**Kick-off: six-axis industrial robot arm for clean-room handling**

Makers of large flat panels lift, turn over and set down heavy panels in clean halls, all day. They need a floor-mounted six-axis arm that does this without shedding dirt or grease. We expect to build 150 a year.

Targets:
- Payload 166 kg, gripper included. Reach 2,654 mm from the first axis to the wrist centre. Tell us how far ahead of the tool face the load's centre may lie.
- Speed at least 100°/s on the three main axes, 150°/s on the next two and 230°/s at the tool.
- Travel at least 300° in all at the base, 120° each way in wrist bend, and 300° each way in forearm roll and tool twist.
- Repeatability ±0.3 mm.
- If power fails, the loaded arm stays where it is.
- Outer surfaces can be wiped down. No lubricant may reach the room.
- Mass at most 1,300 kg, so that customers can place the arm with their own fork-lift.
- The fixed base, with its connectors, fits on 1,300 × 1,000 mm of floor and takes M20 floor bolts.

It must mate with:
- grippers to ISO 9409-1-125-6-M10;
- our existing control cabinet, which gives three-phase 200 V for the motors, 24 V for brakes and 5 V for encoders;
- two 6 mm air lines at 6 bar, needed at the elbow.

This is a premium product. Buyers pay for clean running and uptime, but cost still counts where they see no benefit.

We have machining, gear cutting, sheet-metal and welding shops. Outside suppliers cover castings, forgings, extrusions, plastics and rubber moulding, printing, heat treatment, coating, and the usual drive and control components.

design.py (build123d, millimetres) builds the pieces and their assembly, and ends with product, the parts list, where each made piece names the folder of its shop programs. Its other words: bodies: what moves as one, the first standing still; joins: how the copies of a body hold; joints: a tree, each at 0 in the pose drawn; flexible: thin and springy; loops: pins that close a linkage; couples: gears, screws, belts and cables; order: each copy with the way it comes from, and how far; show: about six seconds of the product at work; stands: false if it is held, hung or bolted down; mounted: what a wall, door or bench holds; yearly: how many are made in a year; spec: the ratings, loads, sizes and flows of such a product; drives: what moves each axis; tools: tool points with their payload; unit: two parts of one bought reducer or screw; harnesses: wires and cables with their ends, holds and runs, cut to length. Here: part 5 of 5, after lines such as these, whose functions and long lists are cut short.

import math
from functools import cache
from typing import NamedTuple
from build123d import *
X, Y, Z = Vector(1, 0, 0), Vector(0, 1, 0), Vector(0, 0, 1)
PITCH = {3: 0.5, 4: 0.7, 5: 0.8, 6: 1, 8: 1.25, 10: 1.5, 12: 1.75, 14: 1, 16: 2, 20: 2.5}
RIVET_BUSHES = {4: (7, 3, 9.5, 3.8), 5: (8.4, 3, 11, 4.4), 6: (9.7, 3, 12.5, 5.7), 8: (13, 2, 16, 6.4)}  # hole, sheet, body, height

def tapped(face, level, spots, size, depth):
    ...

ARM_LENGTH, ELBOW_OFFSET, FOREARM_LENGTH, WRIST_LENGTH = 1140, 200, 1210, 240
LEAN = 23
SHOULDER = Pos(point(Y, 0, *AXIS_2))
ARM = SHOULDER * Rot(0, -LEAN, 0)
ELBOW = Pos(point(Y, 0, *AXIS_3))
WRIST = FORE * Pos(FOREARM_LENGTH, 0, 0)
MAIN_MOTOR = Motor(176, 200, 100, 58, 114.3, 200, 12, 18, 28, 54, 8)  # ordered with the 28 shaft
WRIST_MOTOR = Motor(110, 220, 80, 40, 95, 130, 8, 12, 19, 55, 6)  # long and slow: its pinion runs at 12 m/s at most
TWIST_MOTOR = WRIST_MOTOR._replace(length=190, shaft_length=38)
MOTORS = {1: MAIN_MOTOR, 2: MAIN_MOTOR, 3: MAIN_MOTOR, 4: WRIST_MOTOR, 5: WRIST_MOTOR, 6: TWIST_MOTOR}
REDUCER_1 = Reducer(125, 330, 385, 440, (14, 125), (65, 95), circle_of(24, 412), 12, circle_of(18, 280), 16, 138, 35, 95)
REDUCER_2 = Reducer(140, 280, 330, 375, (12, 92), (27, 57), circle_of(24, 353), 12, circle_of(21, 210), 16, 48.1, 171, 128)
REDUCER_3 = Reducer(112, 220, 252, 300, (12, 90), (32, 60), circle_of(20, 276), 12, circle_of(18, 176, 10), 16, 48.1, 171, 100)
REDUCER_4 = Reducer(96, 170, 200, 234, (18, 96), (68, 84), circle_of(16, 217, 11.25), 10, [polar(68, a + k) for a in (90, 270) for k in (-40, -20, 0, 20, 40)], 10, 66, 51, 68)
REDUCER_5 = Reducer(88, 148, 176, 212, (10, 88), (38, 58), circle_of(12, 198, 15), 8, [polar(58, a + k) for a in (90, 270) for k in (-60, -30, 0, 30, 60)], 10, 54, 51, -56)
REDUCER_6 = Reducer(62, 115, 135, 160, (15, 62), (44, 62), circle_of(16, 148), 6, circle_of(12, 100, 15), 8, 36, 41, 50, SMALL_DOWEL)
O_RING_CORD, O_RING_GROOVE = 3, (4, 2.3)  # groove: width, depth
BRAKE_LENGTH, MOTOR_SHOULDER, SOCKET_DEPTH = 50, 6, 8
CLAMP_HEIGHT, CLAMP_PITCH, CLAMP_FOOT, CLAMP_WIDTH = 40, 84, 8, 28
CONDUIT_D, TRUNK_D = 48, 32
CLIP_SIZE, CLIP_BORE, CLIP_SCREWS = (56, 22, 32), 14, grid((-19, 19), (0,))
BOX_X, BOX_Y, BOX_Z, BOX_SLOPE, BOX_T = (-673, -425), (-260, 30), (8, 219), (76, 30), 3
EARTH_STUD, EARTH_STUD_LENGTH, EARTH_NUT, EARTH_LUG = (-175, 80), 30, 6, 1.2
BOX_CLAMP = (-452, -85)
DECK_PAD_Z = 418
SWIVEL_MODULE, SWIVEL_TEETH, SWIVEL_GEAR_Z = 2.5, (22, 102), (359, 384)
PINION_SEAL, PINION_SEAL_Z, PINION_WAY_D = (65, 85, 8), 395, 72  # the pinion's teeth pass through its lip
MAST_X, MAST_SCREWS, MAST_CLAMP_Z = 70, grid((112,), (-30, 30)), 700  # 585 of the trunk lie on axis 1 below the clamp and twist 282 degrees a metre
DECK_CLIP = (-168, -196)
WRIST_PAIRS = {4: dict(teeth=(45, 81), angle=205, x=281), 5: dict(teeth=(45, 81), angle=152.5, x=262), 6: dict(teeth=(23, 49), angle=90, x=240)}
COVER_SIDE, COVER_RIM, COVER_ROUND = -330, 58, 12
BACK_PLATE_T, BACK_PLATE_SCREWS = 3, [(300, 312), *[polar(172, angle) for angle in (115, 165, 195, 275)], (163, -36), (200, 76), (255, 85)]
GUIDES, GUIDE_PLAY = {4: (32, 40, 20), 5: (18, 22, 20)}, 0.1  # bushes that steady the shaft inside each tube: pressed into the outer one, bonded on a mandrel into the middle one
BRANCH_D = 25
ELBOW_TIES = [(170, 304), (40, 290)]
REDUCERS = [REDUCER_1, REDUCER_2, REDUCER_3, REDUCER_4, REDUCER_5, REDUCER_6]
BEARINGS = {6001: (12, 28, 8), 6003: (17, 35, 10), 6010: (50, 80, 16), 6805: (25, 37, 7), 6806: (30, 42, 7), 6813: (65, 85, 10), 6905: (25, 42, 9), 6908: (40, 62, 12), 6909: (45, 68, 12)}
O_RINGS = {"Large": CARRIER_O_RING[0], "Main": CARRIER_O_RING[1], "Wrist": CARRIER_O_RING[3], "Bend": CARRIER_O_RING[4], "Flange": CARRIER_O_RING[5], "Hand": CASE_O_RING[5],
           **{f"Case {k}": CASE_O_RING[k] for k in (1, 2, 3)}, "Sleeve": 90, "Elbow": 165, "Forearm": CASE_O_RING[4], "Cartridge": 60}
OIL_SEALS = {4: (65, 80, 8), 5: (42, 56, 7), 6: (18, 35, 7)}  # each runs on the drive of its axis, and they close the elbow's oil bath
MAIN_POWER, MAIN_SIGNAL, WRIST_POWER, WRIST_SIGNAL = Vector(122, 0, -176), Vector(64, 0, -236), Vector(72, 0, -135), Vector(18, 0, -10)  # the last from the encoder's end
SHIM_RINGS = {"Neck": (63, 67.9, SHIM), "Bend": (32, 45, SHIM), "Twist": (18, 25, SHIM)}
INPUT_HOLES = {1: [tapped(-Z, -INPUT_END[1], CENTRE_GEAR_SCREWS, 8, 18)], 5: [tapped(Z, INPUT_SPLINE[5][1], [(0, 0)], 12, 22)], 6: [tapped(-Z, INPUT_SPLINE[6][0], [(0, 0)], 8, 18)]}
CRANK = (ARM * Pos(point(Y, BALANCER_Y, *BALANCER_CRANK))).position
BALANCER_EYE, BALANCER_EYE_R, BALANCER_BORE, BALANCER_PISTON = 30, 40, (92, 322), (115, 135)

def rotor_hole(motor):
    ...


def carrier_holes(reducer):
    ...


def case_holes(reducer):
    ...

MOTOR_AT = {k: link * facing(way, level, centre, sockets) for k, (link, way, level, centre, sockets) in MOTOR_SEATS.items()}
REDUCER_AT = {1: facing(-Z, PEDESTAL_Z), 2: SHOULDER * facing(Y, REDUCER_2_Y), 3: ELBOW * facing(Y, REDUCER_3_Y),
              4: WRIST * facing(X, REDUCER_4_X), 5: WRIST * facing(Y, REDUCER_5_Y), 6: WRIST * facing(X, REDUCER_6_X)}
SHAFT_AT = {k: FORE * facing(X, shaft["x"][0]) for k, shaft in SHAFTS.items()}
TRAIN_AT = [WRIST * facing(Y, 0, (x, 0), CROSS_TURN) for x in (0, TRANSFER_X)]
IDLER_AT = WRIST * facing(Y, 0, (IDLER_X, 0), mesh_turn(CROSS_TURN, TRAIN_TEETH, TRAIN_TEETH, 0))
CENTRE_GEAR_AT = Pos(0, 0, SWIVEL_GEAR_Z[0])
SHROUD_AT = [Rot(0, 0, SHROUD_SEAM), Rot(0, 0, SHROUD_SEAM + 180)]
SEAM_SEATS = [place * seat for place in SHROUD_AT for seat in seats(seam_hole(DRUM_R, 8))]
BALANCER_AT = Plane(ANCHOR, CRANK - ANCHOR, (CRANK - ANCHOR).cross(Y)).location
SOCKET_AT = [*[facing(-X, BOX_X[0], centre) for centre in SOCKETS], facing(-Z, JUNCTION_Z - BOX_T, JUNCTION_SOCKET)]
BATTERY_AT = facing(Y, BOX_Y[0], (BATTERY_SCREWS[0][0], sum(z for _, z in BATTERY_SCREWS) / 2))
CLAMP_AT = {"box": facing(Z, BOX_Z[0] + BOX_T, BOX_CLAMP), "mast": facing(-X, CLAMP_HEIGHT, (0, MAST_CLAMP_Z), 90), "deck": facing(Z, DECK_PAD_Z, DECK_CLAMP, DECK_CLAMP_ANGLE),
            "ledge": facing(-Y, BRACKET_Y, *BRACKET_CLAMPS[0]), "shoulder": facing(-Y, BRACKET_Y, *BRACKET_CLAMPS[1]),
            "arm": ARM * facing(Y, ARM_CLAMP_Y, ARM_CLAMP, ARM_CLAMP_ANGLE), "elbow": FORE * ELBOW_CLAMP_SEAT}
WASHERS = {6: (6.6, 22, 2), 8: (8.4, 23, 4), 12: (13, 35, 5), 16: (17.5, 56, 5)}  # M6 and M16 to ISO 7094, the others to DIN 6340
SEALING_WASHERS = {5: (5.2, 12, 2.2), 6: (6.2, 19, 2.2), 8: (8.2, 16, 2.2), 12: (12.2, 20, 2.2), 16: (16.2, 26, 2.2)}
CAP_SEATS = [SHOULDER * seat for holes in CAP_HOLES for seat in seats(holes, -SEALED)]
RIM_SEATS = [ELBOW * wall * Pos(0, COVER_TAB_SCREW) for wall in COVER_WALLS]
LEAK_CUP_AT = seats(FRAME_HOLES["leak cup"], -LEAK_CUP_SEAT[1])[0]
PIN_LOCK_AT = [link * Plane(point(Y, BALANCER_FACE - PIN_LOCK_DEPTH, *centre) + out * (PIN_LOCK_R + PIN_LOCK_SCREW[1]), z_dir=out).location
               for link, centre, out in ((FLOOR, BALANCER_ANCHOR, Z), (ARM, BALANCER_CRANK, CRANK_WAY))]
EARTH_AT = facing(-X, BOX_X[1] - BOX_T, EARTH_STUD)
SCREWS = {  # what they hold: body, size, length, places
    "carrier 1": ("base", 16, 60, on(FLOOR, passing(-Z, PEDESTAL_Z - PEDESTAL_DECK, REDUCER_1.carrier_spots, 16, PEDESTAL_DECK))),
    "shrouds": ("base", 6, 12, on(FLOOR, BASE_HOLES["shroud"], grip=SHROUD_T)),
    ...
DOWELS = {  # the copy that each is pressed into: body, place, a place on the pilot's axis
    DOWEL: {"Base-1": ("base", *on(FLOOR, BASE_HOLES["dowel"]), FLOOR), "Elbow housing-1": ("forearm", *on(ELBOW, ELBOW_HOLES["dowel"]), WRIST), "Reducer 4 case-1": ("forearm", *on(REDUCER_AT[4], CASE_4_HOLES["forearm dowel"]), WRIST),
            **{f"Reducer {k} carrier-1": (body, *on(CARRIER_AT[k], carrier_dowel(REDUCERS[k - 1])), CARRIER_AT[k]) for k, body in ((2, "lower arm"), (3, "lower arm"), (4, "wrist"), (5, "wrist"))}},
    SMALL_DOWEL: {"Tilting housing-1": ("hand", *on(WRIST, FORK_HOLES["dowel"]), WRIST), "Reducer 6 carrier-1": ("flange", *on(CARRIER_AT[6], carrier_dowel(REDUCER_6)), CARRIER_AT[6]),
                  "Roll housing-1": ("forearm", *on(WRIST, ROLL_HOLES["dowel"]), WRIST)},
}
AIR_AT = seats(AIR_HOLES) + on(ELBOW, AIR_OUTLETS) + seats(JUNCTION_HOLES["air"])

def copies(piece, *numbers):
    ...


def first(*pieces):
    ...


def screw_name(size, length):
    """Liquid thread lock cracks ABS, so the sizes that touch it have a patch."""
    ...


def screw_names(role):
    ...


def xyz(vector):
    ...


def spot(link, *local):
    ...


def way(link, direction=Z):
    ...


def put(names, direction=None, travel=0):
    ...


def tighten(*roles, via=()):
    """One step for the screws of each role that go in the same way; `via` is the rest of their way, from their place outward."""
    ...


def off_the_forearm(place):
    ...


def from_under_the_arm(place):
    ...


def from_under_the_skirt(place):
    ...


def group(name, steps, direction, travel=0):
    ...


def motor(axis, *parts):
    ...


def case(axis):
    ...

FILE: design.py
def reducer(axis):
    return [*case(axis), f"Reducer {axis} carrier-1", f"Reducer {axis} input-1"]


def inner(number, *which):
    return copies(f"Bearing {number} inner", *which)


def outer(number, *which):
    return copies(f"Bearing {number} outer", *which)


def set_screw(size, k):
    return f"Set screw M{size} thread lock-{k}"


def bearing(number, k=1):
    return inner(number, k) + outer(number, k)


def roll_on(ring):
    return {"put": [ring], "in_place": "opened"}  # a rubber ring is stretched or squeezed into its place


def dowel_in(host):
    return next("Dowel {}x{}-{}".format(*size, list(hosts).index(host) + 1) for size, hosts in DOWELS.items() if host in hosts)


def press_dowel(host):
    return put(dowel_in(host), way(next(hosts[host][1] for hosts in DOWELS.values() if host in hosts)), 15)


def ringed_reducer(axis, ring):
    return [put(reducer(axis)), roll_on(ring)]


def pinned_reducer(axis):
    """The dowel is pressed in on the bench, with the carrier's back on the anvil, so that the main bearings take none of the force."""
    return [put(reducer(axis)), press_dowel(f"Reducer {axis} carrier-1")]


def fit_motor(axis, o_ring, pinion=None, *washers):
    shaft = way(MOTOR_AT[axis])
    steps = [put(motor(axis) + motor(axis, "rotor")), put(o_ring, shaft, 70)]
    if pinion:
        steps += group("swivel pinion", [put(pinion), put("Seal ring-1", -shaft, 30)], shaft, 60) if axis == 1 else [put(pinion, shaft, 60)]
        steps += [*[put(washer, shaft, 70) for washer in washers], *tighten(f"pinion {axis}")]
    return [*group(f"motor {axis}", steps, -shaft, 110), *tighten(f"motor {axis}")]


def hinge(name, on, moves, link, axis, limits=None):
    return {"name": name, "type": "hinge", "on": on, "moves": moves, "at": xyz(link.position), "axis": xyz(axis), **({"range": limits} if limits else {})}


def couple(follows, drive, ratio, follower, driver):
    return {"follows": follows, "drive": drive, "ratio": ratio, "between": [follower, driver]}


def made(material, finish, *names):
    return {name: {"folder": name.lower().replace(" ", "_"), "material": material, "finish": finish} for name in names}


def bought(name, finish, grams=None, material="steel", holes=()):
    threads = [{"male": False, "d": h.d, "pitch": PITCH[h.d], "from": xyz(mouth), "to": xyz(mouth - h.face * h.depth)} for h in holes if h.kind == "tap" for mouth in h.mouths]
    return {"bought": name, "finish": finish, "material": material, **({"grams": grams} if grams else {}), **({"threads": threads} if threads else {})}


def male_thread(d, length):
    return {"threads": [{"male": True, "d": d, "pitch": PITCH[d], "from": [0, 0, 0], "to": [0, 0, -length]}]}


def motor_pieces(kind, model, name, grams):
    return {f"{kind} motor stator": bought(name, "black paint", round(0.56 * grams)), f"{kind} motor brake": bought(name, "dark grey paint", round(0.17 * grams)),
            f"{kind} motor encoder": bought(name, "#a82820 plastic", round(0.03 * grams)), f"{kind} motor rotor": bought(name, "steel", round(0.24 * grams), holes=[rotor_hole(model)])}


def reducer_pieces(axis, rated, moment, *grams):
    model = REDUCERS[axis - 1]
    name = f"cycloidal reducer{', hollow' * (axis in (1, 4))}, ratio {model.ratio}:1, {rated} N m, with angular-contact main bearings for {moment} N m tilting{' and output seal' * (axis not in (4, 6))}"
    holes = {"case": [case_holes(model)], "carrier": [carrier_holes(model)], "main bearing": (), "input": INPUT_HOLES.get(axis, ())}
    finishes = {"carrier": "blackened steel", "case": WHITE if axis == 4 else "steel"}  # the rim of reducer 4 is painted with the arm
    return {f"Reducer {axis} {part}": bought(name, finishes.get(part, "steel"), mass, holes=holes[part]) for part, mass in zip(holes, grams)}


WHITE, YELLOW, PANEL_GREY = "#f1f1f2 paint", "#d6c441 plastic", "#7f7e7b paint"
BODIES = {
    "base": [],
    "turret": [*first("Turning frame", "Skirt ring", "Cable sleeve", "Cable mast", "Conduit bracket", "Hood back", "Hood near side", "Hood far side", "Side lid", "Corner lid", "Rating plate", "Shoulder cap",
                      "Balancer pin", "Input seal", "Pinion seal", "Cable clip", "Leak cup"), *motor(1), *motor(2), *case(1), *case(2), *copies("Main O-ring", 1, 2), "Harness clamp-2", *copies("Conduit clamp", 1, 2, 3), "Washer M16-1",
               *first("Junction bracket", "Junction socket"), *copies("Rivet bush M4", 9, 10, 11, 12), *copies("Air fitting", 9, 10), *copies("Bulkhead nut", 9, 10),
               *copies("Sealing washer M5", 1, 2), *copies("Grease nipple", 1, 2, 3, 4), *first("Case 1 O-ring", "Case 2 O-ring", "Sleeve O-ring"), *copies("Rivet bush M8", 1, 2), set_screw(8, 1)],
    "lower arm": [*first("Lower arm", "Lower hub cover", "Upper hub cover", "Large buffer", "Reducer 2 carrier", "Reducer 3 carrier"), *copies("Stop block", 1, 2, 3), *copies("Buffer", 1, 2, 3), *copies("Scale plate", 1, 2), "Balancer pin-2",
                  "Washer M16-2", *copies("Main O-ring", 4, 5), "Conduit clamp-4", *copies("Buffer tube", 1, 2, 3, 4), *copies("Sealing washer M8", 1, 2, 3, 4), set_screw(8, 2)],
    "forearm": [*first("Elbow housing", "Elbow cover", "Upper back plate", "Lower back plate", "Chin plate", "Cover strap", "Forearm", "Name plate", "Conduit block", "Roll housing", "Roll seal"), *motor(3), *motor(4), *motor(5), *motor(6), *case(3), *case(4),
                "Input seal-2", "Main O-ring-3", *copies("Wrist O-ring", 1, 2, 3), "Conduit clamp-5", *outer(6001, 1), *outer(6010, 1), *copies("Sealing washer M6", 1, 2), *copies("Air fitting", 7, 8), *copies("Grease nipple", 5, 6, 7),
                *first("Case 3 O-ring", "Elbow O-ring", "Grease plug thread lock", "Shaft seal", "Outer oil seal", "Circlip", "Grommet"), *copies("Forearm O-ring", 1, 2),
                *copies("Sealing washer M8", 5, 6), *copies("Sealing washer M5", 3, 4, 5, 6), *copies("Rivet bush M5", 15, 16, 17, 18), *copies("Bulkhead nut", 7, 8)],
    "wrist": [*first("Wrist body", "End cap", "Reducer 4 carrier", "Reducer 5 carrier", "Bend O-ring", "Head seal", "Neck shim"), "Wrist O-ring-4", "Grease nipple-10", *outer(6909, 1), *outer(6908, 1), *outer(6813, 1)],
    "hand": [*first("Tilting housing", "Bend cover", "Bend cap", "Gear cover", "Flange housing", "Twist scale", "Idler pin", "Flange seal"), *copies("Cartridge", 1, 2), *case(5), *case(6), *inner(6813, 1), *outer(6003, 1, 2, 3, 4), *inner(6003, 5), "Washer M8-5",
             *copies("Grease nipple", 8, 9), *copies("Hand O-ring", 1, 2), *copies("Sealing washer M5", 7, 8), *copies("Cartridge O-ring", 1, 2), *copies("Cartridge shim", 1, 2), "Gear cover gasket-1", set_screw(5, 1)],
    "flange": first("Tool flange", "Reducer 6 carrier", "Flange O-ring"),
    "balancer cylinder": ["Balancer cylinder-1"],
    "balancer rod": ["Balancer rod-1"],
    "centre gear": first("Centre gear", "Reducer 1 input"),
    "rotor 1": [*motor(1, "rotor"), *first("Swivel pinion", "Seal ring", "Pinion washer", "Sealing washer M12")],
    "rotor 2": [*motor(2, "rotor"), "Reducer 2 input-1"],
    "rotor 3": [*motor(3, "rotor"), "Reducer 3 input-1"],
    "rotor 4": [*motor(4, "rotor"), "Roll pinion-1", "Washer M8-1"],
    "rotor 5": [*motor(5, "rotor"), "Bend pinion-1", "Washer M8-2"],
    "rotor 6": [*motor(6, "rotor"), "Twist pinion-1", "Washer M8-3"],
    "outer shaft": [*first("Outer shaft", "Roll gear", "Reducer 4 input", "Wheel key", "Middle oil seal", "Middle shaft guide"), *inner(6010, 1), *outer(6806, 1)],
    "middle shaft": [*first("Middle shaft", "Bend gear", "Large mitre gear", "Inner oil seal"), "Wheel key-2", *copies("Inner shaft guide", 1, 2), *inner(6806, 1), *inner(6909, 1), *inner(6908, 1), *outer(6905, 1), *outer(6805, 1, 2)],
    "inner shaft": [*first("Inner shaft", "Twist gear", "Small mitre gear", "Mitre spacer"), "Wheel key-3", *inner(6001, 1), *inner(6905, 1), *inner(6805, 1, 2)],
    "bend input": ["Reducer 5 input-1", "Bend input mitre-1", "Washer M12-1", "Bend shim-1"],
    "cross shaft": [*first("Mitre gear shaft", "Train gear", "Key", "Washer M6", "Bearing spacer"), *inner(6003, 1, 2)],
    "idler": ["Idler gear-1", *outer(6003, 5)],
    "transfer shaft": ["Mitre gear shaft-2", "Train gear-2", "Key-2", "Washer M6-2", "Bearing spacer-2", *inner(6003, 3, 4)],
    "twist input": ["Reducer 6 input-1", "Twist input mitre-1", "Washer M8-4", "Twist shim-1"],
}
BEARING_SEATS = [(6001, 1, "Inner shaft-1", "Elbow housing-1"), (6010, 1, "Outer shaft-1", "Forearm-1"), (6806, 1, "Middle shaft-1", "Outer shaft-1"), (6813, 1, "Cartridge-1", "Wrist body-1"),
                 *[(number, 1, "Large mitre gear-1", "Wrist body-1") for number in (6909, 6908)], *[(number, 1, "Small mitre gear-1", "Large mitre gear-1") for number in (6905, 6805)], (6805, 2, "Twist gear-1", "Bend gear-1"),
                 *[(6003, k, "Mitre gear shaft-1", "Cartridge-1") for k in (1, 2)], *[(6003, k, "Mitre gear shaft-2", "Cartridge-2") for k in (3, 4)], (6003, 5, "Idler pin-1", "Idler gear-1")]
# in the wrist one ring of each bearing is pressed; the other slides between shoulders, or slides in with retaining compound
SLIDING = inner(6001, 1) + inner(6813, 1) + outer(6003, 1, 2, 3, 4) + inner(6003, 5) + outer(6908, 1) + outer(6805, 1)
BONDED = outer(6806, 1) + outer(6909, 1) + outer(6905, 1) + outer(6805, 2)
RING_SEATS = [pair for number, k, shaft, housing in BEARING_SEATS for pair in ((*inner(number, k), shaft), (*outer(number, k), housing))]
BUSHES = {"Box tray-1": copies("Rivet bush M4", *range(1, 9)) + copies("Rivet bush M6", 1, 2), "Box roof-1": copies("Rivet bush M5", *range(1, 7)), "Box near side-1": copies("Rivet bush M5", *range(7, 15)),
          "Upper back plate-1": copies("Rivet bush M5", 15, 16, 17), "Lower back plate-1": ["Rivet bush M5-18"], "Hood far side-1": copies("Rivet bush M8", 1, 2),
          "Junction bracket-1": copies("Rivet bush M4", 9, 10, 11, 12)}
PRESSED = [("Stop pin-1", "Base-1"), ("Buffer sleeve-1", "Stop pin-1"), ("Balancer pin-1", "Turning frame-1"), ("Balancer pin-2", "Lower arm-1"), ("Sleeve seal-1", "Base-1"), ("Input seal-1", "Turning frame-1"),
           ("Input seal-2", "Elbow housing-1"), ("Roll seal-1", "Roll housing-1"), ("Flange seal-1", "Flange housing-1"), ("End cap-1", "Wrist body-1"), ("Shaft seal-1", "Forearm-1"),
           *zip(copies("Buffer tube", 1, 2, 3, 4), [*copies("Buffer", 1, 2, 3), "Large buffer-1"]),
           *[(bush, sheet) for sheet, bushes in BUSHES.items() for bush in bushes],  # the serrated shank of each bush is pressed in and then flared
           ("Outer oil seal-1", "Forearm-1"), ("Middle oil seal-1", "Roll gear-1"), ("Inner oil seal-1", "Bend gear-1"), ("Head seal-1", "Wrist body-1"),
           ("Roll gear-1", "Outer shaft-1"), ("Bend gear-1", "Middle shaft-1"), ("Twist gear-1", "Inner shaft-1"),
           ("Middle shaft guide-1", "Outer shaft-1"), ("Idler pin-1", "Tilting housing-1"), ("Seal ring-1", "Swivel pinion-1"), ("Pinion seal-1", "Turning frame-1"),
           *[(dowel_in(host), host) for hosts in DOWELS.values() for host in hosts],
           *[pair for pair in RING_SEATS if pair[0] not in SLIDING + BONDED]]
GLUED = [*[pair for pair in RING_SEATS if pair[0] in BONDED], *[(guide, "Middle shaft-1") for guide in copies("Inner shaft guide", 1, 2)], ("Twist scale-1", "Flange housing-1")]
WELDED = [*[(f"Shroud foot-{k}", "Near shroud-1" if k < 4 else "Far shroud-1") for k in range(1, 7)], ("Seam strap-1", "Near shroud-1"), ("Seam strap-2", "Far shroud-1"),  # all TIG, ground smooth
          *[(side, part) for side in first("Box near side", "Box far side") for part in first("Box tray", "Box roof")], ("Hood near side-1", "Hood back-1"), ("Hood far side-1", "Hood back-1")]
OUT_OF_THE_BOX = [X * 120, Y * 20, Z * 140]

BASE_ORDER = [
    put("Base-1"), put("Stop pin-1", Z, 85), put("Buffer sleeve-1", Z, 85), put("Sleeve seal-1", Z, 25), press_dowel("Base-1"), put("Sealing washer M16-1", Y, 10), *tighten("drain 1", "tunnel side"),
    *group("connector box", [put("Box tray-1"), put(BUSHES["Box tray-1"][:8], X, 10), put(BUSHES["Box tray-1"][8:], -Z, 10), put("Box near side-1", -Y, 20), put(BUSHES["Box near side-1"], Y, 10),
                             *group("box roof", [put("Box roof-1"), put(BUSHES["Box roof-1"], -Z, 10)], Z, 40), put("Box far side-1", Y, 20)], -X, 40),
    *tighten("box", via=[X * -30, Y * -25, Z * 220]), *[put(name, [X * -40, Z * 220]) for name in ("Earth stud-1", *copies("Earth lock nut", 1, 2))],
    put("Harness clamp-1", [Z * 2, X * -50, Z * 220]), *tighten("box clamp", via=[X * -50, Z * 220]), put(first("Power socket", "Signal socket"), -X, 20), *tighten("sockets"),
    put(copies("Board spacer", 1, 2, 3, 4), OUT_OF_THE_BOX), put("Encoder board-1", OUT_OF_THE_BOX), *tighten("board", via=OUT_OF_THE_BOX),
    *group("air panel", [put("Air panel-1"), put(copies("Air fitting", *range(1, 7)), -Y, 20), put(copies("Bulkhead nut", *range(1, 7)), Y, 20)], -Y, 20), *tighten("air panel"), put("Large O-ring-1", Z, 20),
]
TURRET_ORDER = [  # the base stands on an open build stand, from under which the carrier of reducer 1 is screwed on
    *group("turning frame", [put("Turning frame-1"), put("Balancer pin-1", Y, 55), put(set_screw(8, 1), Z, 35), put("Input seal-1", -Y, 110),
                             *group("reducer 1", [*ringed_reducer(1, "Case 1 O-ring-1"), put("Centre gear-1", Z, 20), *tighten("centre gear")], -Z, 140), *tighten("case 1"), put("Skirt ring-1", -Z, 130), *tighten("skirt")], Z, 120),
    *tighten("carrier 1"), *group("sleeve", [put("Cable sleeve-1"), roll_on("Sleeve O-ring-1")], Z, 250), *tighten("sleeve"), put(copies("Grease nipple", 1, 2), Z, 10), put(copies("Grease nipple", 3, 4), -Y, 10), put("Leak cup-1", way(LEAK_CUP_AT), 20),
    put("Pinion seal-1", Z, 30), *fit_motor(1, "Main O-ring-1", "Swivel pinion-1", "Pinion washer-1", "Sealing washer M12-1"),
    *group("mast", [put("Cable mast-1"), put("Harness clamp-2", -X, 15), *tighten("mast clamp")], [Z * 15, Y * 450]), put(first("Conduit clamp", "Cable clip"), Z, 20), *tighten("mast", "deck clamp", "clip"),
    *group("junction", [put("Junction bracket-1"), put(BUSHES["Junction bracket-1"], Z, 10), put(copies("Air fitting", 9, 10), -Z, 20), put(copies("Bulkhead nut", 9, 10), Z, 20)], Z, 300), *tighten("junction"),
    put("Junction socket-1", [Z * -45, X * 90, Y * 90]), *tighten("junction socket", via=[Z * -25, X * 120, Y * 90]), *tighten("guard", "hood boss"),
    *group("reducer 2", [*pinned_reducer(2), roll_on("Case 2 O-ring-1")], Y, 170), *tighten("case 2"), *fit_motor(2, "Main O-ring-2"), put("Main O-ring-4", Y, 10),
    *group("lower arm", [put("Lower arm-1"), put("Balancer pin-2", Y, 55), put(set_screw(8, 2), way(PIN_LOCK_AT[1]), 25), put(copies("Stop block", 1, 2, 3), -Y, 40), *tighten("stop blocks"),
                         put(["Buffer-1", "Large buffer-1"], way(ARM, X), 20), put(copies("Buffer", 2, 3), way(ARM, -X), 20),
                         put(copies("Buffer tube", 1, 4), way(ARM, X), 70), put(copies("Buffer tube", 2, 3), way(ARM, -X), 70), *tighten("buffers"),
                         put(copies("Scale plate", 1, 2), -Y, 10), *tighten("scales")], Y, 40), *tighten("carrier 2"),
]
ELBOW_ORDER = [
    *group("elbow", [put("Elbow housing-1"), put("Input seal-2", -Y, 30), put(bearing(6001), X, 115), put(copies("Grease nipple", 5, 6), -Y, 10),
                     *group("reducer 3", [*pinned_reducer(3), roll_on("Case 3 O-ring-1")], Y, 150), *tighten("case 3"),
                     *fit_motor(3, "Main O-ring-3"), press_dowel("Elbow housing-1"), put("Main O-ring-5", Y, 10)], -Y, 40), *tighten("carrier 3"),
    *group("forearm", [put("Forearm-1"), roll_on("Elbow O-ring-1"), put("Grease nipple-7", Y, 10), put("Grease plug thread lock-1", -Z, 10), put(bearing(6010), -X, 30), put("Circlip-1", -X, 15), put("Outer oil seal-1", -X, 15),
                       *group("outer shaft", [put("Outer shaft-1"), put("Middle shaft guide-1", X, 25)], X, 600), put("Shaft seal-1", X, 45), put("Wheel key-1", [Y * 3, X * -30]),
                       put("Roll gear-1", -X, 40), put(bearing(6806), -X, 30), put("Middle oil seal-1", -X, 15),
                       *group("middle shaft", [put("Middle shaft-1"), put("Inner shaft guide-1", X, 460), put("Inner shaft guide-2", X, 25)], X, 640), put("Wheel key-2", [Y * 3, X * -30]),
                       put("Bend gear-1", -X, 30), put("Inner oil seal-1", -X, 15), put("Inner shaft-1", X, 940), put("Wheel key-3", [Y * 3, X * -30]),
                       *group("twist gear", [put("Twist gear-1"), put(bearing(6805, 2), X, 10)], -X, 45)], X, 160),
    *tighten("forearm", via=off_the_forearm),
]
WRIST_MOTORS_ORDER = [  # they follow the wrist: until then each wheel is turned by hand through its motor's bore to find the spline
    *fit_motor(6, "Wrist O-ring-3", "Twist pinion-1", "Washer M8-3"), *fit_motor(4, "Wrist O-ring-1", "Roll pinion-1", "Washer M8-1"), *fit_motor(5, "Wrist O-ring-2", "Bend pinion-1", "Washer M8-2"),
    put("Sealing washer M8-5", -Z, 10), put("Sealing washer M8-6", -Y, 10), *tighten("oil plugs"),
    *group("upper back plate", [put("Upper back plate-1"), *[put(bush, -way(seat), 10) for bush, seat in zip(BUSHES["Upper back plate-1"], RIM_SEATS)], roll_on("Grommet-1"),
                                put(copies("Air fitting", 7, 8), Y, 20), put(copies("Bulkhead nut", 7, 8), -Y, 20)], [Y * 10, Z * 340]),
    *group("lower back plate", [put("Lower back plate-1"), put(BUSHES["Lower back plate-1"], -way(RIM_SEATS[3]), 10)], [Y * 2, Z * -260]),
    put("Chin plate-1", [Y * 38, X * 260]), *tighten("back plate", via=from_under_the_arm),
]
WRIST_ORDER = [
    *ringed_reducer(4, "Forearm O-ring-1"), roll_on("Forearm O-ring-2"), *group("roll housing", [put("Roll housing-1"), press_dowel("Roll housing-1")], X, 75), *tighten("case 4"),
    put("Roll seal-1", X, 20), put("Wrist O-ring-4", X, 10), press_dowel("Reducer 4 case-1"), press_dowel("Reducer 4 carrier-1"),
    *group("wrist body", [put("Wrist body-1"), put("Neck shim-1", X, 150),
                          *group("nested mitres", [put("Large mitre gear-1"), put(bearing(6909), -X, 60), put(bearing(6908), -X, 20),
                                                   *group("small mitre", [put("Small mitre gear-1"), put(bearing(6905), -X, 50), put("Mitre spacer-1", -X, 40), put(bearing(6805), -X, 10)], X, 55)], X, 185),
                          put("End cap-1", X, 30), put(bearing(6813), Y, 25), put("Head seal-1", Y, 15)], X, 20),
    *tighten("carrier 4", via=off_the_forearm), put("Tilting housing-1", X, 210), put(copies("Cartridge shim", 1, 2), Y, 10),
    # the first cartridge centres the tilting housing on its bearing; the reducer is tightened after it, within the play of its pilots
    *[step for k in (1, 2) for step in group(f"cartridge {k}", [put(f"Cartridge-{k}"), roll_on(f"Cartridge O-ring-{k}"),
                                                                *group(f"mitre shaft {k}", [put(f"Mitre gear shaft-{k}"), put(bearing(6003, 2 * k - 1), Y, 85)], -Y, 85),
                                                                put(f"Bearing spacer-{k}", Y, 70), put(bearing(6003, 2 * k), Y, 35)], Y, 85)],
    *tighten("cartridges"),
    *group("bend reducer", [put(reducer(5)), roll_on("Hand O-ring-1"), put("Bend O-ring-1", Y, 20), press_dowel("Reducer 5 carrier-1"), put("Bend shim-1", Y, 30), put("Bend input mitre-1", Y, 30),
                            put("Washer M12-1", Y, 25), *tighten("bend mitre")], -Y, 100), *tighten("carrier 5"),
    put("Bend cover-1", -Y, 40), *tighten("case 5", "bend cover"), put(set_screw(5, 1), -X, 15),
    put(copies("Key", 1, 2), way(TRAIN_AT[0], X), 6), put(copies("Train gear", 1, 2), Y, 30), put(copies("Washer M6", 1, 2), Y, 10), *tighten("cross gear", "transfer gear"),
    put("Idler pin-1", Y, 35), *group("idler", [put("Idler gear-1"), put(bearing(6003, 5), Y, 15)], Y, 25), put("Washer M8-5", Y, 10), *tighten("idler pin"),
    put("Gear cover gasket-1", Y, 40), put("Gear cover-1", Y, 40), *tighten("gear cover"), press_dowel("Tilting housing-1"),
    *group("flange unit", [put("Flange housing-1"), put("Twist scale-1", -Y, 10), *group("reducer 6", pinned_reducer(6), -X, 85), *tighten("case 6"), put("Twist shim-1", -X, 30), put("Twist input mitre-1", -X, 30), put("Washer M8-4", -X, 10), *tighten("twist mitre"), put("Flange seal-1", X, 20),
                           put("Hand O-ring-2", -X, 35)], X, 30),
    *tighten("flange housing"), put("Flange O-ring-1", X, 10), put("Tool flange-1", X, 15), *tighten("tool flange"),
    put("Grease nipple-8", -Y, 10), put(copies("Grease nipple", 9, 10), Y, 10),
]
FITTINGS_ORDER = [
    put(copies("Sealing washer M8", 1, 2, 3, 4), Y, 100), *tighten("drains"),
    put(first("Lower hub cover", "Upper hub cover"), Y, 80), *tighten("hub covers"),
    put(first("Balancer cylinder", "Balancer rod"), Y, 70), put(copies("Washer M16", 1, 2), Y, 10), *tighten("anchor pin", "crank pin"),  # it goes on empty and is charged in place
    *group("bracket", [put("Conduit bracket-1"), put(copies("Conduit clamp", 2, 3), -Y, 100), *tighten("bracket clamps", via=[Y * -100])], Y, 150), *tighten("bracket"),
    put("Conduit clamp-4", Y, 20), *tighten("arm clamp"), put("Conduit block-1", Y, 20), *tighten("conduit block"), put("Conduit clamp-5", Y, 20), *tighten("elbow clamp"),
    put("Name plate-1", -Y, 20), *tighten("name plate"), put("Cover strap-1", -Y, 20), *tighten("strap"),
]
COVERS_ORDER = [
    *group("far shroud", [put("Far shroud-1"), put(copies("Shroud foot", 4, 5, 6), -Z, 30), put("Seam strap-2", X, 20)], [Z, way(SHROUD_AT[0], Y) * 5, Y * 450]),
    *group("near shroud", [put("Near shroud-1"), put(copies("Shroud foot", 1, 2, 3), -Z, 30), put("Seam strap-1", -X, 20)], [Z, way(SHROUD_AT[1], Y) * 55, Y * -400]),
    *tighten("shrouds", via=from_under_the_skirt), *[put(f"Washer M8-{k}", way(seat), 10) for k, seat in enumerate(SEAM_SEATS, 6)], *tighten("seams"),
    put("Elbow cover-1", -Y, 400), put(copies("Sealing washer M6", 1, 2), -Y, 10), *[put(f"Sealing washer M5-{k}", way(seat), 10) for k, seat in enumerate(RIM_SEATS, 3)], *tighten("elbow cover", "cover rim"),
    put("Shoulder cap-1", -Y, 220), *[put(f"Sealing washer M5-{k + 1}", way(seat), 10) for k, seat in enumerate(CAP_SEATS)], *tighten("cap"),
    put("Bend cap-1", -Y, 70), put(copies("Sealing washer M5", 7, 8), -Y, 10), *tighten("bend cap"),
    *group("hood", [put("Hood back-1"), put("Hood far side-1", Y, 20), put(BUSHES["Hood far side-1"], -Y, 10), put("Hood near side-1", -Y, 20)], Z, 200), *tighten("hood tongue", "hood foot", "hood far side"),
    put(first("Side lid", "Corner lid", "Rating plate"), -Y, 10), *tighten("side lids", "rating plate"),
    *group("battery", [put("Battery cover-1"), put("Encoder battery-1", Y, 10), *tighten("battery")], -Y, 30),
    *tighten("battery cover"), put("Box lid-1", Z, 10), *tighten("box lid"),
]


# ================================================================ wiring
def clamp_hold(name):
    k = list(CLAMP_AT).index(name)
    return {"by": f"Harness clamp-{k + 1}" if k < 2 else f"Conduit clamp-{k - 1}", "at": spot(CLAMP_AT[name], 0, 0, CLAMP_HEIGHT), "along": xyz(way(CLAMP_AT[name], X))}


def motor_ends(axis):
    place = MOTOR_AT[axis]
    tail = Z * (MOTORS[axis].length + MOTORS[axis].encoder_length)
    part, plug, power, signal, out = ("brake", "M40 6", MAIN_POWER, MAIN_SIGNAL, X) if axis < 4 else ("stator", "M23 6", WRIST_POWER, WRIST_SIGNAL - tail, -Z)
    common = {"out": xyz(way(place, out)), "keyed": "coding ring, one position for each axis"}
    ends = {f"m{axis}": {"on": motor(axis, part)[0], "by": plug, "at": spot(place, power), **common}, f"e{axis}": {"on": motor(axis, "encoder")[0], "by": "M12 8", "at": spot(place, signal), **common}}
    return {name: {**end, **({"exit": ANGLED_PLUGS[name]} if name in ANGLED_PLUGS else {})} for name, end in ends.items()}


def power_pins(end, axis):
    """The contacts of U, V, W, earth and the brake. In the modular sockets each main motor has a module of 40 A; each wrist motor shares one of 16 A with two brakes."""
    if end[1:] == str(axis):
        return range(1, 7)
    k, mains = (axis - 1) % 3, 3 if end == "power" else 1
    phases, brake = (4 * (k % mains), 4 * mains + 8 * k + 6) if axis < 4 else (4 * mains + 8 * k, 4 * mains + 8 * k + 4)
    return [*range(phases + 1, phases + 5), brake + 1, brake + 2]


def motor_wires(axis, start, end):
    """Loose fine-stranded cores, which bear four times the twist of a cable. Amps: the motor's rated current."""
    size, amps = (10, 30) if axis < 4 else (2.5, 12.5)
    cores = [(f"M{axis}_U", size, "red", amps), (f"M{axis}_V", size, "white", amps), (f"M{axis}_W", size, "black", amps), ("PE", size, "green-yellow", 0),
             (f"M{axis}_BRAKE+", 0.75, "brown", 1), (f"M{axis}_BRAKE-", 0.75, "blue", 1)]
    return [[net, f"{start}.{a}", f"{end}.{b}", f"{mm2} mm2 PTFE {colour}", load] for (net, mm2, colour, load), a, b in zip(cores, power_pins(start, axis), power_pins(end, axis))]


def encoder_cable(axis, start, end):
    cores = [("SCREEN", "green", 0), ("+5V", "red", 0.11), ("GND", "black", 0.11), ("VBAT", "orange", 0.001), ("GND", "grey", 0.001), (f"SD{axis}+", "blue", 0.02), (f"SD{axis}-", "white", 0.02)]
    a, b = (7 * (axis + 1) * (name == "junction") for name in (start, end))
    return {"kind": "7x0.25 screened twisted-pair robot cable", "d": 6.1, "from": start, "to": end,  # three pairs and the drain wire
            "cores": [[net, str(a + pin), str(b + pin), colour, load] for pin, (net, colour, load) in enumerate(cores, 1)]}


def air_end(k, side):
    return {"on": f"Air fitting-{k}", "by": "fitting", "at": spot(AIR_AT[k - 1], 0, 0, 17 if side > 0 else -16), "out": xyz(way(AIR_AT[k - 1], Z * side))}


def hoses(leg):
    return [{"kind": "PU hose 6x4", "d": 6, "from": f"air{line[leg]}", "to": f"air{line[leg + 1]}"} for line in AIR_LINES]


def junction_end(level, side):
    return {"on": "Junction socket-1", "by": "heavy-duty 62", "amps": 40, "at": spot(SOCKET_AT[2], 0, 0, level), "out": xyz(Z * side), "row": xyz(X)}


def near_elbow(*local):
    return spot(ELBOW, *local)


ANGLED_PLUGS = {"m1": [0, 0, 1], "e4": [0, 1, 0], "e5": [0, 0.5, -1], "e6": [0, -0.5, -1]}
AIR_LINES = [(4, 9, 7), (5, 10, 8)]  # unions in the base, at the junction and at the elbow; the panel's other four are spare
ARM_AXES = (3, 4, 5, 6)
TRUNK_NETS = [f"SD{k}{sign}" for k in range(1, 7) for sign in "+-"] + ["GND", "GND", "5V_IN", "5V_IN", "SCREEN"]
BASE_HARNESS = {  # threaded through axis 1 before the arm goes on
    "name": "Base", "after": "Main O-ring-4",
    "ends": {"power": {"on": "Power socket-1", "by": "heavy-duty 37", "amps": 40, "at": spot(SOCKET_AT[0], 0, 0, -SOCKET_DEPTH), "out": xyz(X), "row": xyz(Y)},
             "earth": {"on": "Earth stud-1", "by": "ring M6", "at": spot(EARTH_AT, 0, 0, EARTH_NUT), "out": xyz(-Y), "row": xyz(-X)},
             "junction": {**junction_end(-SOCKET_DEPTH, 1), "fitted_in_place": True},
             **{f"j{k}": {"board": "Encoder board-1", "ref": f"J{k}", "keyed": "axis number on the housing"} for k in MOTOR_AT}, **motor_ends(1), **motor_ends(2),
             **{f"air{k}": air_end(k, -1) for line in AIR_LINES for k in line[:2]}},
    "holds": {**{name: clamp_hold(name) for name in ("box", "mast")},
              "clip": {"by": "Cable clip-1", "at": [*DECK_CLIP, DECK_PAD_Z + CLIP_SIZE[2] / 2], "along": xyz(-Y)},
              "board fork": {"at": [-565, -165, 105], "along": [2, 1, -1]}, "box fork": {"at": [-490, BOX_CLAMP[1], BOX_Z[0] + BOX_T + CLAMP_HEIGHT], "along": xyz(X)},
              "mast fork": {"at": [0, 0, MAST_CLAMP_Z + 30], "along": xyz(Z)}, "motor 1 fork": {"at": [-170, -40, 760], "along": [-3, 0, -1]},
              "motor 2 fork": {"at": [95, -310, 421], "along": xyz(X)}},
    "runs": [
        *[[f"j{k}", length, "board fork"] for k, length in enumerate((110, 105, 95, 95, 95, 95), 1)], ["board fork", 130, "box fork"], ["power", 119, "box fork", 38, "box"],
        ["power", 295, [-560, -110, 30], [-490, -215, 40], [-450, -222, 70], "earth"],
        ["air4", 225, [-600, -160, 55], "box fork"], ["air5", 230, [-600, -170, 75], "box fork"],
        {"via": ["box", 1115, [-250, -70, 55], [-50, -25, 55], [10, 0, 115], [0, 0, 190], [0, 0, 420], "mast", 30, "mast fork"], "cover": "braid"},
        {"via": ["mast fork", 220, [-60, -15, 795], "motor 1 fork"], "cover": "braid"}, {"via": ["motor 1 fork", 240, [-280, -40, 715], "m1"], "cover": "braid"},
        ["motor 1 fork", 255, [-260, 0, 725], [-300, 0, 680], "e1"],
        {"via": ["mast fork", 610, [-10, -60, 795], [-25, -110, 700], [-45, -125, 500], [-110, -142, 438], "clip", 320, [-135, -262, 424], "motor 2 fork", 312, [170, -310, 424], [255, -300, 440], "m2"], "cover": "sleeve"},
        ["motor 2 fork", 360, [185, -315, 460], [275, -330, 570], "e2"],
        {"via": ["mast fork", 310, [-75, 40, 810], "junction"], "cover": "braid"}, ["mast fork", 260, [-30, 35, 780], "air9"], ["mast fork", 280, [-25, 50, 785], "air10"],
    ],
    "wires": [["PE", "power.37", "earth.1", "10 mm2 green-yellow"], *[wire for k in MOTOR_AT for wire in motor_wires(k, "power", "junction" if k in ARM_AXES else f"m{k}")]],
    "cables": [encoder_cable(k, f"j{k}", "junction" if k in ARM_AXES else f"e{k}") for k in MOTOR_AT] + hoses(0),
}
ARM_HARNESS = {  # the wearing part: it unplugs under the hood and lifts out of its hinged clamps
    "name": "Arm", "after": "Cover strap-1",
    "ends": {"junction": junction_end(27, -1), **{name: end for k in ARM_AXES for name, end in motor_ends(k).items()},
             **{f"air{k}": air_end(k, side) for line in AIR_LINES for k, side in zip(line[1:], (1, -1))}},
    "holds": {**{name: clamp_hold(name) for name in list(CLAMP_AT)[2:]},
              **{f"tie {k}": {"tie": "Upper back plate-1", "at": near_elbow(x, COVER_RIM + BACK_PLATE_T + BRANCH_D / 2, z), "along": xyz(-X)} for k, (x, z) in enumerate(ELBOW_TIES, 1)},
              "deck fork": {"at": spot(CLAMP_AT["deck"], -50, 0, CLAMP_HEIGHT), "along": xyz(way(CLAMP_AT["deck"], X))}, "elbow fork": {"at": near_elbow(-95, 10, 262), "along": [-1, -3, -2]}},
    "runs": [
        {"via": ["junction", 170, "deck fork", 50, "deck"], "cover": "braid"}, ["air9", 170, "deck fork"], ["air10", 155, "deck fork"],
        {"via": ["deck", 276, "ledge", 238, [338, 320, 522], "shoulder", 715, [300, 420, 860], "arm", 1235, [60, 440, 1380], [-75, 535, 1550], [-100, 540, 1710], [-15, 430, 1820], [125, 265, 1870], "elbow"],
         "cover": "conduit 36"},
        {"via": ["elbow", 555, near_elbow(490, 120, 205), near_elbow(435, 103, 274), near_elbow(370, 100, 277), "tie 1", 133, "tie 2", 175, near_elbow(-55, 62, 280), "elbow fork"], "cover": "sleeve"},
        *[{"via": ["elbow fork", length, *[near_elbow(*p) for p in points], f"m{k}"], "cover": "braid"} for k, length, *points in (
            (3, 385, (-125, -120, 225), (-60, -234, 268)), (4, 335, (-120, -100, 180), (-60, -180, 150)), (5, 310, (-125, -100, 240), (-60, -180, 258)), (6, 205, (-90, -40, 205)))],
        ["elbow fork", 460, near_elbow(-130, -120, 190), near_elbow(-50, -280, 165), "e3"], ["elbow fork", 215, near_elbow(-100, -20, 180), "e4"],
        ["elbow fork", 205, near_elbow(-100, -55, 195), "e5"], ["elbow fork", 260, near_elbow(-110, -55, 200), near_elbow(-70, -50, 180), "e6"],
        ["elbow fork", 225, near_elbow(-110, -45, 195), near_elbow(-150, -40, 200), "air7"], ["elbow fork", 215, near_elbow(-105, -62, 235), near_elbow(-120, -50, 288), "air8"],
    ],
    "wires": [wire for k in ARM_AXES for wire in motor_wires(k, "junction", f"m{k}")],
    "cables": [encoder_cable(k, "junction", f"e{k}") for k in ARM_AXES] + hoses(1),
}
SIGNAL_HARNESS = {
    "name": "Signal trunk", "after": "Large O-ring-1",
    "ends": {"socket": {"on": "Signal socket-1", "by": "heavy-duty 24", "at": spot(SOCKET_AT[1], 0, 0, -SOCKET_DEPTH), "out": xyz(X), "row": xyz(Y)}, "j7": {"board": "Encoder board-1", "ref": "J7"}},
    "runs": [["socket", 255, [-540, -110, 160], "j7"]],
    "cables": [{"kind": "17x0.14 screened twisted-pair cable", "d": 8, "from": "socket", "to": "j7",  # eight pairs and the drain wire
                "cores": [[net, str(pin), str(pin), colour, 0.35 if 13 <= pin <= 16 else 0.02]
                          for pin, (net, colour) in enumerate(zip(TRUNK_NETS, ["blue", "white"] * 6 + ["black", "black", "red", "red", "green"]), 1)]}],
}
BATTERY_HARNESS = {
    "name": "Battery lead", "after": "@battery",
    "ends": {"pack": {"on": "Encoder battery-1", "by": "lead", "at": spot(BATTERY_AT, -15, 0, 20), "out": xyz(Y), "row": xyz(X), "pitch": 3}, "j8": {"board": "Encoder board-1", "ref": "J8"}},
    "runs": [{"via": ["pack", 185, [-570, -200, 70], [-620, -190, 85], "j8"], "cover": "twisted"}],
    "wires": [["BAT+", "pack.1", "j8.1", "AWG24 red", 0.01], ["GND", "pack.2", "j8.2", "AWG24 black", 0.01]],
}

product = {
    "name": "Six-axis industrial robot arm, clean-room, 166 kg",
    "yearly": 150,
    "pieces": {
        **made("ductile iron", WHITE, "Base", "Turning frame", "Lower arm", "Wrist body"),
        **made("aluminium A356", WHITE, "Skirt ring", "Elbow housing", "Forearm", "Roll housing", "Tilting housing", "Bend cover", "Flange housing"),
        **made("aluminium 6061-T6", WHITE, "Gear cover"),
        **made("aluminium 6061-T6", "black paint", "Conduit block"),
        **made("mild steel S235", "zinc steel", "Cable sleeve", "Cable mast", "Junction bracket", "Cover strap"),
        **made("stainless steel 304", "steel", "Cartridge shim"),
        **made("mild steel S235", WHITE, "Seam strap"),
        **made("mild steel S235", "black paint", "Conduit bracket"),
        **made("steel DC01", WHITE, "Far shroud", "Near shroud", "Shroud foot", "Box tray", "Box roof", "Box near side", "Box far side", "Hood back", "Hood near side", "Hood far side", "Side lid",
               "Corner lid", "Lower hub cover", "Upper hub cover"),
        **made("steel DC01", PANEL_GREY, "Box lid", "Air panel", "Battery cover"),
        **made("aluminium 5052-H32", WHITE, "Upper back plate", "Lower back plate", "Chin plate", "Name plate"),
        **made("aluminium 5052-H32", PANEL_GREY, "Rating plate"),
        **made("aluminium 5052-H32", "dark grey paint", "Scale plate", "Twist scale"),
        **made("ABS", "#f1f1f2 plastic", "Shoulder cap", "Elbow cover", "Bend cap"),
        **made("rubber", YELLOW, "Buffer", "Large buffer"),
        **made("rubber NBR", "black rubber", "Gear cover gasket"),
        **made("TPU", YELLOW, "Buffer sleeve"),
        **made("alloy steel 42CrMo4", WHITE, "Stop block"),
        **made("steel C45", "blackened steel", "Tool flange", "Cartridge", "Idler pin", "Bearing spacer"),
        **made("alloy steel 42CrMo4", "steel", "Stop pin", "Balancer pin", "Outer shaft", "Middle shaft", "Inner shaft",
               "Roll pinion", "Bend pinion", "Twist pinion", "Roll gear", "Bend gear", "Twist gear", "Train gear", "Idler gear"),  # teeth finished in tempered steel: no quench warps them
        **made("case-hardening steel 16MnCr5", "steel", "Centre gear", "Swivel pinion"),
        **made("alloy steel 42CrMo4", "steel", "Large mitre gear", "Small mitre gear", "Mitre gear shaft", "Bend input mitre", "Twist input mitre"),
        **made("steel C45", "blackened steel", "Mitre spacer"),
        **made("bearing steel 100Cr6", "steel", "Seal ring"),
        **made("FR4", "green", "Encoder board"),
        **motor_pieces("Main", MAIN_MOTOR, "AC servo motor 200 V 4.5 kW, 28.6 N m rated at 30 A, 3200 rpm top speed, with 24 V brake 45 N m and 17-bit absolute encoder", 26000),
        **motor_pieces("Wrist", WRIST_MOTOR, "AC servo motor 200 V 2.7 kW, 13 N m rated at 12.5 A, 3000 rpm top speed, with oil seal, 24 V brake 16 N m and 17-bit absolute encoder", 11200),
        **motor_pieces("Twist", TWIST_MOTOR, "AC servo motor 200 V 2.5 kW, 9.55 N m rated at 12.5 A, 4000 rpm top speed, with oil seal, 24 V brake 12 N m and 17-bit absolute encoder", 9500),
        **reducer_pieces(1, 3136, 20580, 21000, 46000, 3800, 5400), **reducer_pieces(2, 4900, 14000, 12500, 49700, 3050, 1900), **reducer_pieces(3, 3724, 7050, 9000, 28500, 1000, 1500),
        **reducer_pieces(4, 1600, 4000, 4850, 11700, 640, 1000), **reducer_pieces(5, 1000, 2700, 4300, 6700, 450, 1100), **reducer_pieces(6, 500, 1660, 1700, 3600, 180, 340),
        "Balancer cylinder": bought("gas balancer with bushed eyes and pressure gauge, pulling 22 to 32 kN over a stroke of 210", "black paint", 11000),
        "Balancer rod": bought("gas balancer with bushed eyes and pressure gauge, pulling 22 to 32 kN over a stroke of 210", "chrome", 3400),
        **{f"Bearing {number} {ring}": bought(f"BEARING {number}" if number in (6001, 6003, 6805) else "deep-groove ball bearing {}, {} x {} x {}".format(number, *size) + ", sealed 2RS" * (number in (6010, 6806, 6813)), "steel")
           for number, size in BEARINGS.items() for ring in ("inner", "outer")},
        **{piece: bought(name, "black rubber", material="rubber NBR") for piece, name in (
            ("Sleeve seal", "radial lip seal NBR 95 x 120 x 12"), ("Input seal", "radial lip seal NBR 48 x 70 x 8"), ("Roll seal", "radial lip seal NBR 170 x 190 x 8"), ("Flange seal", "radial lip seal NBR 115 x 135 x 8"),
            ("End cap", "sealing cap NBR 90 x 10"), ("Shaft seal", "radial lip seal NBR 50 x 72 x 8"), ("Head seal", "radial lip seal NBR 65 x 85 x 8"), ("Grommet", "grommet strip for 3 mm sheet, 270 long"))},
        "Pinion seal": bought("radial lip seal FKM {} x {} x {}".format(*PINION_SEAL), "black rubber", material="rubber"),  # its lip runs at 10 m/s
        "Pinion washer": bought("large washer ISO 7094 M12", "zinc steel"),
        **{f"{name} oil seal": bought("radial lip seal NBR {} x {} x {}".format(*size), "black rubber", material="rubber NBR") for name, size in zip(("Outer", "Middle", "Inner"), OIL_SEALS.values())},
        **{f"{name} shaft guide": bought("bronze bush ISO 4379 with graphite plugs, {} x {} x {}".format(*size), "bronze", material="phosphor bronze") for name, size in zip(("Middle", "Inner"), GUIDES.values())},
        **{f"{name} shim": bought("shim ring {:.0f} x {:.0f} x {}, from a set in steps of 0.05".format(*size), "steel") for name, size in SHIM_RINGS.items()},
        **{"Dowel {}x{}".format(*size): bought("hardened diamond locating pin {} p6/e7 x {}, relieved as DIN 6321 form C".format(*size), "steel") for size in DOWELS},
        **{f"{name} O-ring": bought(f"ORING {bore}x{O_RING_CORD}", "black rubber", material="rubber NBR") for name, bore in O_RINGS.items()},
        "Circlip": {**bought("circlip DIN 472 80 x 2.5", "blackened steel", material="spring steel"), "flexible": True},
        "Harness clamp": bought(f"hinged harness clamp {TRUNK_D}", "black plastic", 70, "PA6"),
        "Conduit clamp": bought("hinged conduit clamp NW 36", "black plastic", 85, "PA6"),
        "Cable clip": bought(f"split cable clamp block {CLIP_BORE}", "black plastic", 25, "PA6"),
        "Power socket": bought("modular heavy-duty panel socket 24B, 400 V: three modules of 4 contacts 40 A, three of 8 contacts 16 A, and earth", "grey paint", 420, "aluminium"),
        "Junction socket": bought("modular heavy-duty panel socket 24B, 400 V: one module of 4 contacts 40 A, three of 8 contacts 16 A, two of 17 signal contacts", "grey paint", 400, "aluminium"),
        "Signal socket": bought("heavy-duty panel socket 24B, 24 contacts, 500 V 16 A", "grey paint", 300, "aluminium"),
        "Encoder battery": bought("lithium encoder back-up pack 3.6 V 4.8 Ah in holder, with fuse and lead", "#3a3f8c plastic", 55, "ABS"),
        "Board spacer": bought("spacer 3.2 x 6 x 11", "brass", material="brass"),
        "Air fitting": {**bought("self-sealing push-in bulkhead union for 6 mm tube, M14x1", "chrome", 30, "brass"), **male_thread(14, 16)},
        "Grease nipple": {**bought("grease nipple DIN 71412 M6", "zinc steel", 4), **male_thread(6, 6)},
        "Leak cup": {**bought("closed screw-in collecting cup M16, 14 ml, with sealing ring", "black plastic", 10, "PA6"), **male_thread(16, 8)},
        "Key": bought("parallel key DIN 6885 A 5 x 5 x 18", "steel"),
        "Wheel key": bought("low parallel key DIN 6885-3 A 5 x 3 x 18", "steel"),
        "Bulkhead nut": bought("lock nut of the bulkhead union, M14x1", "chrome", 3, "brass", [tapped(Z, 4, [(0, 0)], 14, 4)]),
        "Earth stud": {"bought": f"ROD M6x{EARTH_STUD_LENGTH}", "finish": "zinc steel"},
        "Earth lock nut": bought("serrated flange nut DIN 6923 M6", "zinc steel", holes=[tapped(Z, EARTH_NUT, [(0, 0)], 6, EARTH_NUT)]),
        **{f"Rivet bush M{size}": bought(f"serrated rivet bush M{size} for {sheet} mm sheet", "zinc steel", holes=[tapped(Z, 0, [(0, 0)], size, sheet + height)]) for size, (_, sheet, _, height) in RIVET_BUSHES.items()},
        "Buffer tube": bought("spacer 8.2 x 10 x 12", "zinc steel"),
        "Set screw M5 thread lock": {"bought": "ISO4026 M5x8"},
        "Set screw M8 thread lock": {"bought": "ISO4026 M8x20"},
        "Grease plug thread lock": {"bought": "ISO4026 M8x8", "finish": "blackened steel"},
        **{f"Washer M{size}": bought(f"large washer ISO 7094 M{size}" if size in (6, 16) else f"hardened heavy washer DIN 6340 M{size}", "zinc steel") for size in WASHERS},
        **{f"Sealing washer M{size}": bought(f"bonded sealing washer M{size}", "grey rubber", material="rubber NBR") for size in SEALING_WASHERS},
        **{screw_name(size, length): {"bought": f"ISO4762 M{size}x{length}", "finish": "zinc steel"} for _, size, length, _ in SCREWS.values()},
    },
    "bodies": {body: members + [name for role in SCREWS if SCREWS[role][0] == body for name in screw_names(role)]
               + [dowel_in(host) for hosts in DOWELS.values() for host in hosts if hosts[host][0] == body] for body, members in BODIES.items()},
    "joins": [[*pair, "press"] for pair in PRESSED] + [[*pair, "weld"] for pair in WELDED] + [[*pair, "glue"] for pair in GLUED],
    "joints": [  # the ranges are the controller's; on the first three axes a buffer stands a few degrees past each end
        hinge("swivel", "base", "turret", REDUCER_AT[1], Z, [-165, 165]),
        hinge("shoulder", "turret", "lower arm", SHOULDER, Y, [LEAN - 60, LEAN + 80]),
        hinge("elbow", "lower arm", "forearm", ELBOW, -Y, [LEAN - 81, LEAN + 80 + 150]),  # the controller allows -137 to +150 from level, and folds the forearm to 9 from the lower arm
        hinge("roll", "forearm", "wrist", WRIST, X, [-360, 360]),
        hinge("bend", "wrist", "hand", WRIST, -Y, [-135, 135]),
        hinge("twist", "hand", "flange", REDUCER_AT[6], X, [-360, 360]),
        hinge("balancer swing", "turret", "balancer cylinder", BALANCER_AT, Y),
        {"name": "balancer stroke", "type": "slide", "on": "balancer cylinder", "moves": "balancer rod", "at": xyz(CRANK), "axis": xyz(way(BALANCER_AT, X)), "range": [a - b for a, b in zip(BALANCER_BORE, BALANCER_PISTON)]},
        hinge("centre gear", "turret", "centre gear", CENTRE_GEAR_AT, Z),
        hinge("motor 1", "turret", "rotor 1", MOTOR_AT[1], Z),
        hinge("motor 2", "turret", "rotor 2", MOTOR_AT[2], Y),
        hinge("motor 3", "forearm", "rotor 3", MOTOR_AT[3], Y),
        *[hinge(f"motor {k}", "forearm", f"rotor {k}", MOTOR_AT[k], X) for k in WRIST_PAIRS],
        hinge("outer shaft", "forearm", "outer shaft", SHAFT_AT[4], X),
        hinge("middle shaft", "forearm", "middle shaft", SHAFT_AT[4], X),
        hinge("inner shaft", "forearm", "inner shaft", SHAFT_AT[6], X),
        hinge("bend input", "hand", "bend input", REDUCER_AT[5], -Y),  # counted from the reducer's case; its bearings are in the carrier, on the wrist
        hinge("cross shaft", "hand", "cross shaft", TRAIN_AT[0], Y),
        hinge("idler", "hand", "idler", IDLER_AT, Y),
        hinge("transfer shaft", "hand", "transfer shaft", TRAIN_AT[1], Y),
        hinge("twist input", "hand", "twist input", REDUCER_AT[6], X),
    ],
    "loops": [{"between": ["balancer rod", "lower arm"], "at": xyz(CRANK), "axis": xyz(Y)}],
    "couples": [
        {**couple("centre gear", "swivel", -REDUCER_1.ratio, "Reducer 1 input-1", "Reducer 1 carrier-1"), "unit": True},
        couple("motor 1", "centre gear", -SWIVEL_TEETH[1] / SWIVEL_TEETH[0], "Swivel pinion-1", "Centre gear-1"),
        {**couple("motor 2", "shoulder", REDUCER_2.ratio, "Reducer 2 input-1", "Reducer 2 carrier-1"), "unit": True},
        {**couple("motor 3", "elbow", REDUCER_3.ratio, "Reducer 3 input-1", "Reducer 3 carrier-1"), "unit": True},
        {**couple("outer shaft", "roll", REDUCER_4.ratio, "Reducer 4 input-1", "Reducer 4 carrier-1"), "unit": True},
        {**couple("bend input", "bend", -REDUCER_5.ratio, "Reducer 5 input-1", "Reducer 5 carrier-1"), "unit": True},
        couple("middle shaft", "bend input", 1, "Large mitre gear-1", "Bend input mitre-1"),  # a differential: the shaft also turns 1:1 with bend and with roll
        {**couple("twist input", "twist", REDUCER_6.ratio, "Reducer 6 input-1", "Reducer 6 carrier-1"), "unit": True},
        couple("transfer shaft", "twist input", -1, "Mitre gear shaft-2", "Twist input mitre-1"),
        couple("idler", "transfer shaft", -1, "Idler gear-1", "Train gear-2"),
        couple("cross shaft", "idler", -1, "Train gear-1", "Idler gear-1"),
        couple("inner shaft", "cross shaft", 1, "Small mitre gear-1", "Mitre gear shaft-1"),  # a differential: the shaft also turns 1:1 against bend and with roll
        *[couple(f"motor {k}", shaft, -WRIST_PAIRS[k]["teeth"][1] / WRIST_PAIRS[k]["teeth"][0], f"{name} pinion-1", f"{name} gear-1")
          for k, shaft, name in ((4, "outer shaft", "Roll"), (5, "middle shaft", "Bend"), (6, "inner shaft", "Twist"))],
    ],
    "drives": [{"joint": joint, "by": motor(axis, "stator", "rotor"), "rated": rated, "peak": peak, "speed": speed, "brake": True, **more} for axis, joint, rated, peak, speed, more in (
        (1, "swivel", 3136, 7840, 110, {}),
        (2, "shoulder", 4150, 11000, 110, {}),
        (3, "elbow", 3720, 9300, 110, {}),
        (4, "roll", 951, 2300, 170, {}),
        (5, "bend", 951, 2300, 170, {"with": "roll"}),
        (6, "twist", 490, 1200, 260, {"with": "bend"}))],  # this motor turns with roll too

    "tools": [{"on": "Tool flange-1", "at": spot(WRIST, WRIST_LENGTH, 0, 0), "payload_kg": 166}],
    # Supply, all from the controller's cabinet, whose two-channel stop circuit cuts the drives and drops the brakes:
    #   200 V three-phase from six amplifiers, power socket to motors 1 to 3 (30 A, peak 80; cores of 10 mm2) and 4 to 6 (12.5 A, peak 32; 2.5 mm2);
    #   earth from the power socket to a stud in the base (10 mm2), and on a fourth core to each motor's frame;
    #   24 V from six brake outputs, 1 A each, on two cores of 0.75 mm2 in the same bundles;
    #   5 V, 0.7 A, signal socket to the encoder board's fuse, and on to each encoder with its RS-485 pair (three screened pairs of 0.25 mm2);
    #   3.6 V from the back-up pack through the board's diode, on a pair of each encoder cable;
    #   each screen's drain wire goes through the board and its spacers to the earthed box, and on to the signal socket.
    # Axes 3 to 6 pass the junction socket under the hood.
    "harnesses": [BASE_HARNESS, ARM_HARNESS, SIGNAL_HARNESS, BATTERY_HARNESS],
    "order": [*BASE_ORDER, *TURRET_ORDER, *ELBOW_ORDER, *group("wrist", WRIST_ORDER, X, 330), *tighten("wrist", via=off_the_forearm), *WRIST_MOTORS_ORDER, *FITTINGS_ORDER, *COVERS_ORDER],
    "show": [
        {"move": {"swivel": -40, "shoulder": 65, "elbow": 35, "bend": -60, "twist": 90}, "seconds": 1.5},
        {"move": {"swivel": 0, "shoulder": 15, "elbow": 40, "roll": 90, "bend": 45, "twist": -90}, "seconds": 1.5},
        {"move": {"swivel": 70, "shoulder": 75, "elbow": 55, "roll": 180, "bend": 70, "twist": -270}, "seconds": 1.5},
        {"move": {"swivel": 0, "shoulder": 0, "elbow": 0, "roll": 0, "bend": 0, "twist": 0}, "seconds": 1.8},
    ],
    "stands": False,
    "mounted": ["Base-1"],
    "spec": {"grams": 1182000, "mates": [["Tool flange-1", "PCD 125"]],
             "flows": [{"of": "air", "bar": 6, "in": spot(AIR_AT[a - 1], 0, 0, 15), "out": spot(AIR_AT[b - 1], 0, 0, 15), "bore": 4} for a, _, b in AIR_LINES]},
}
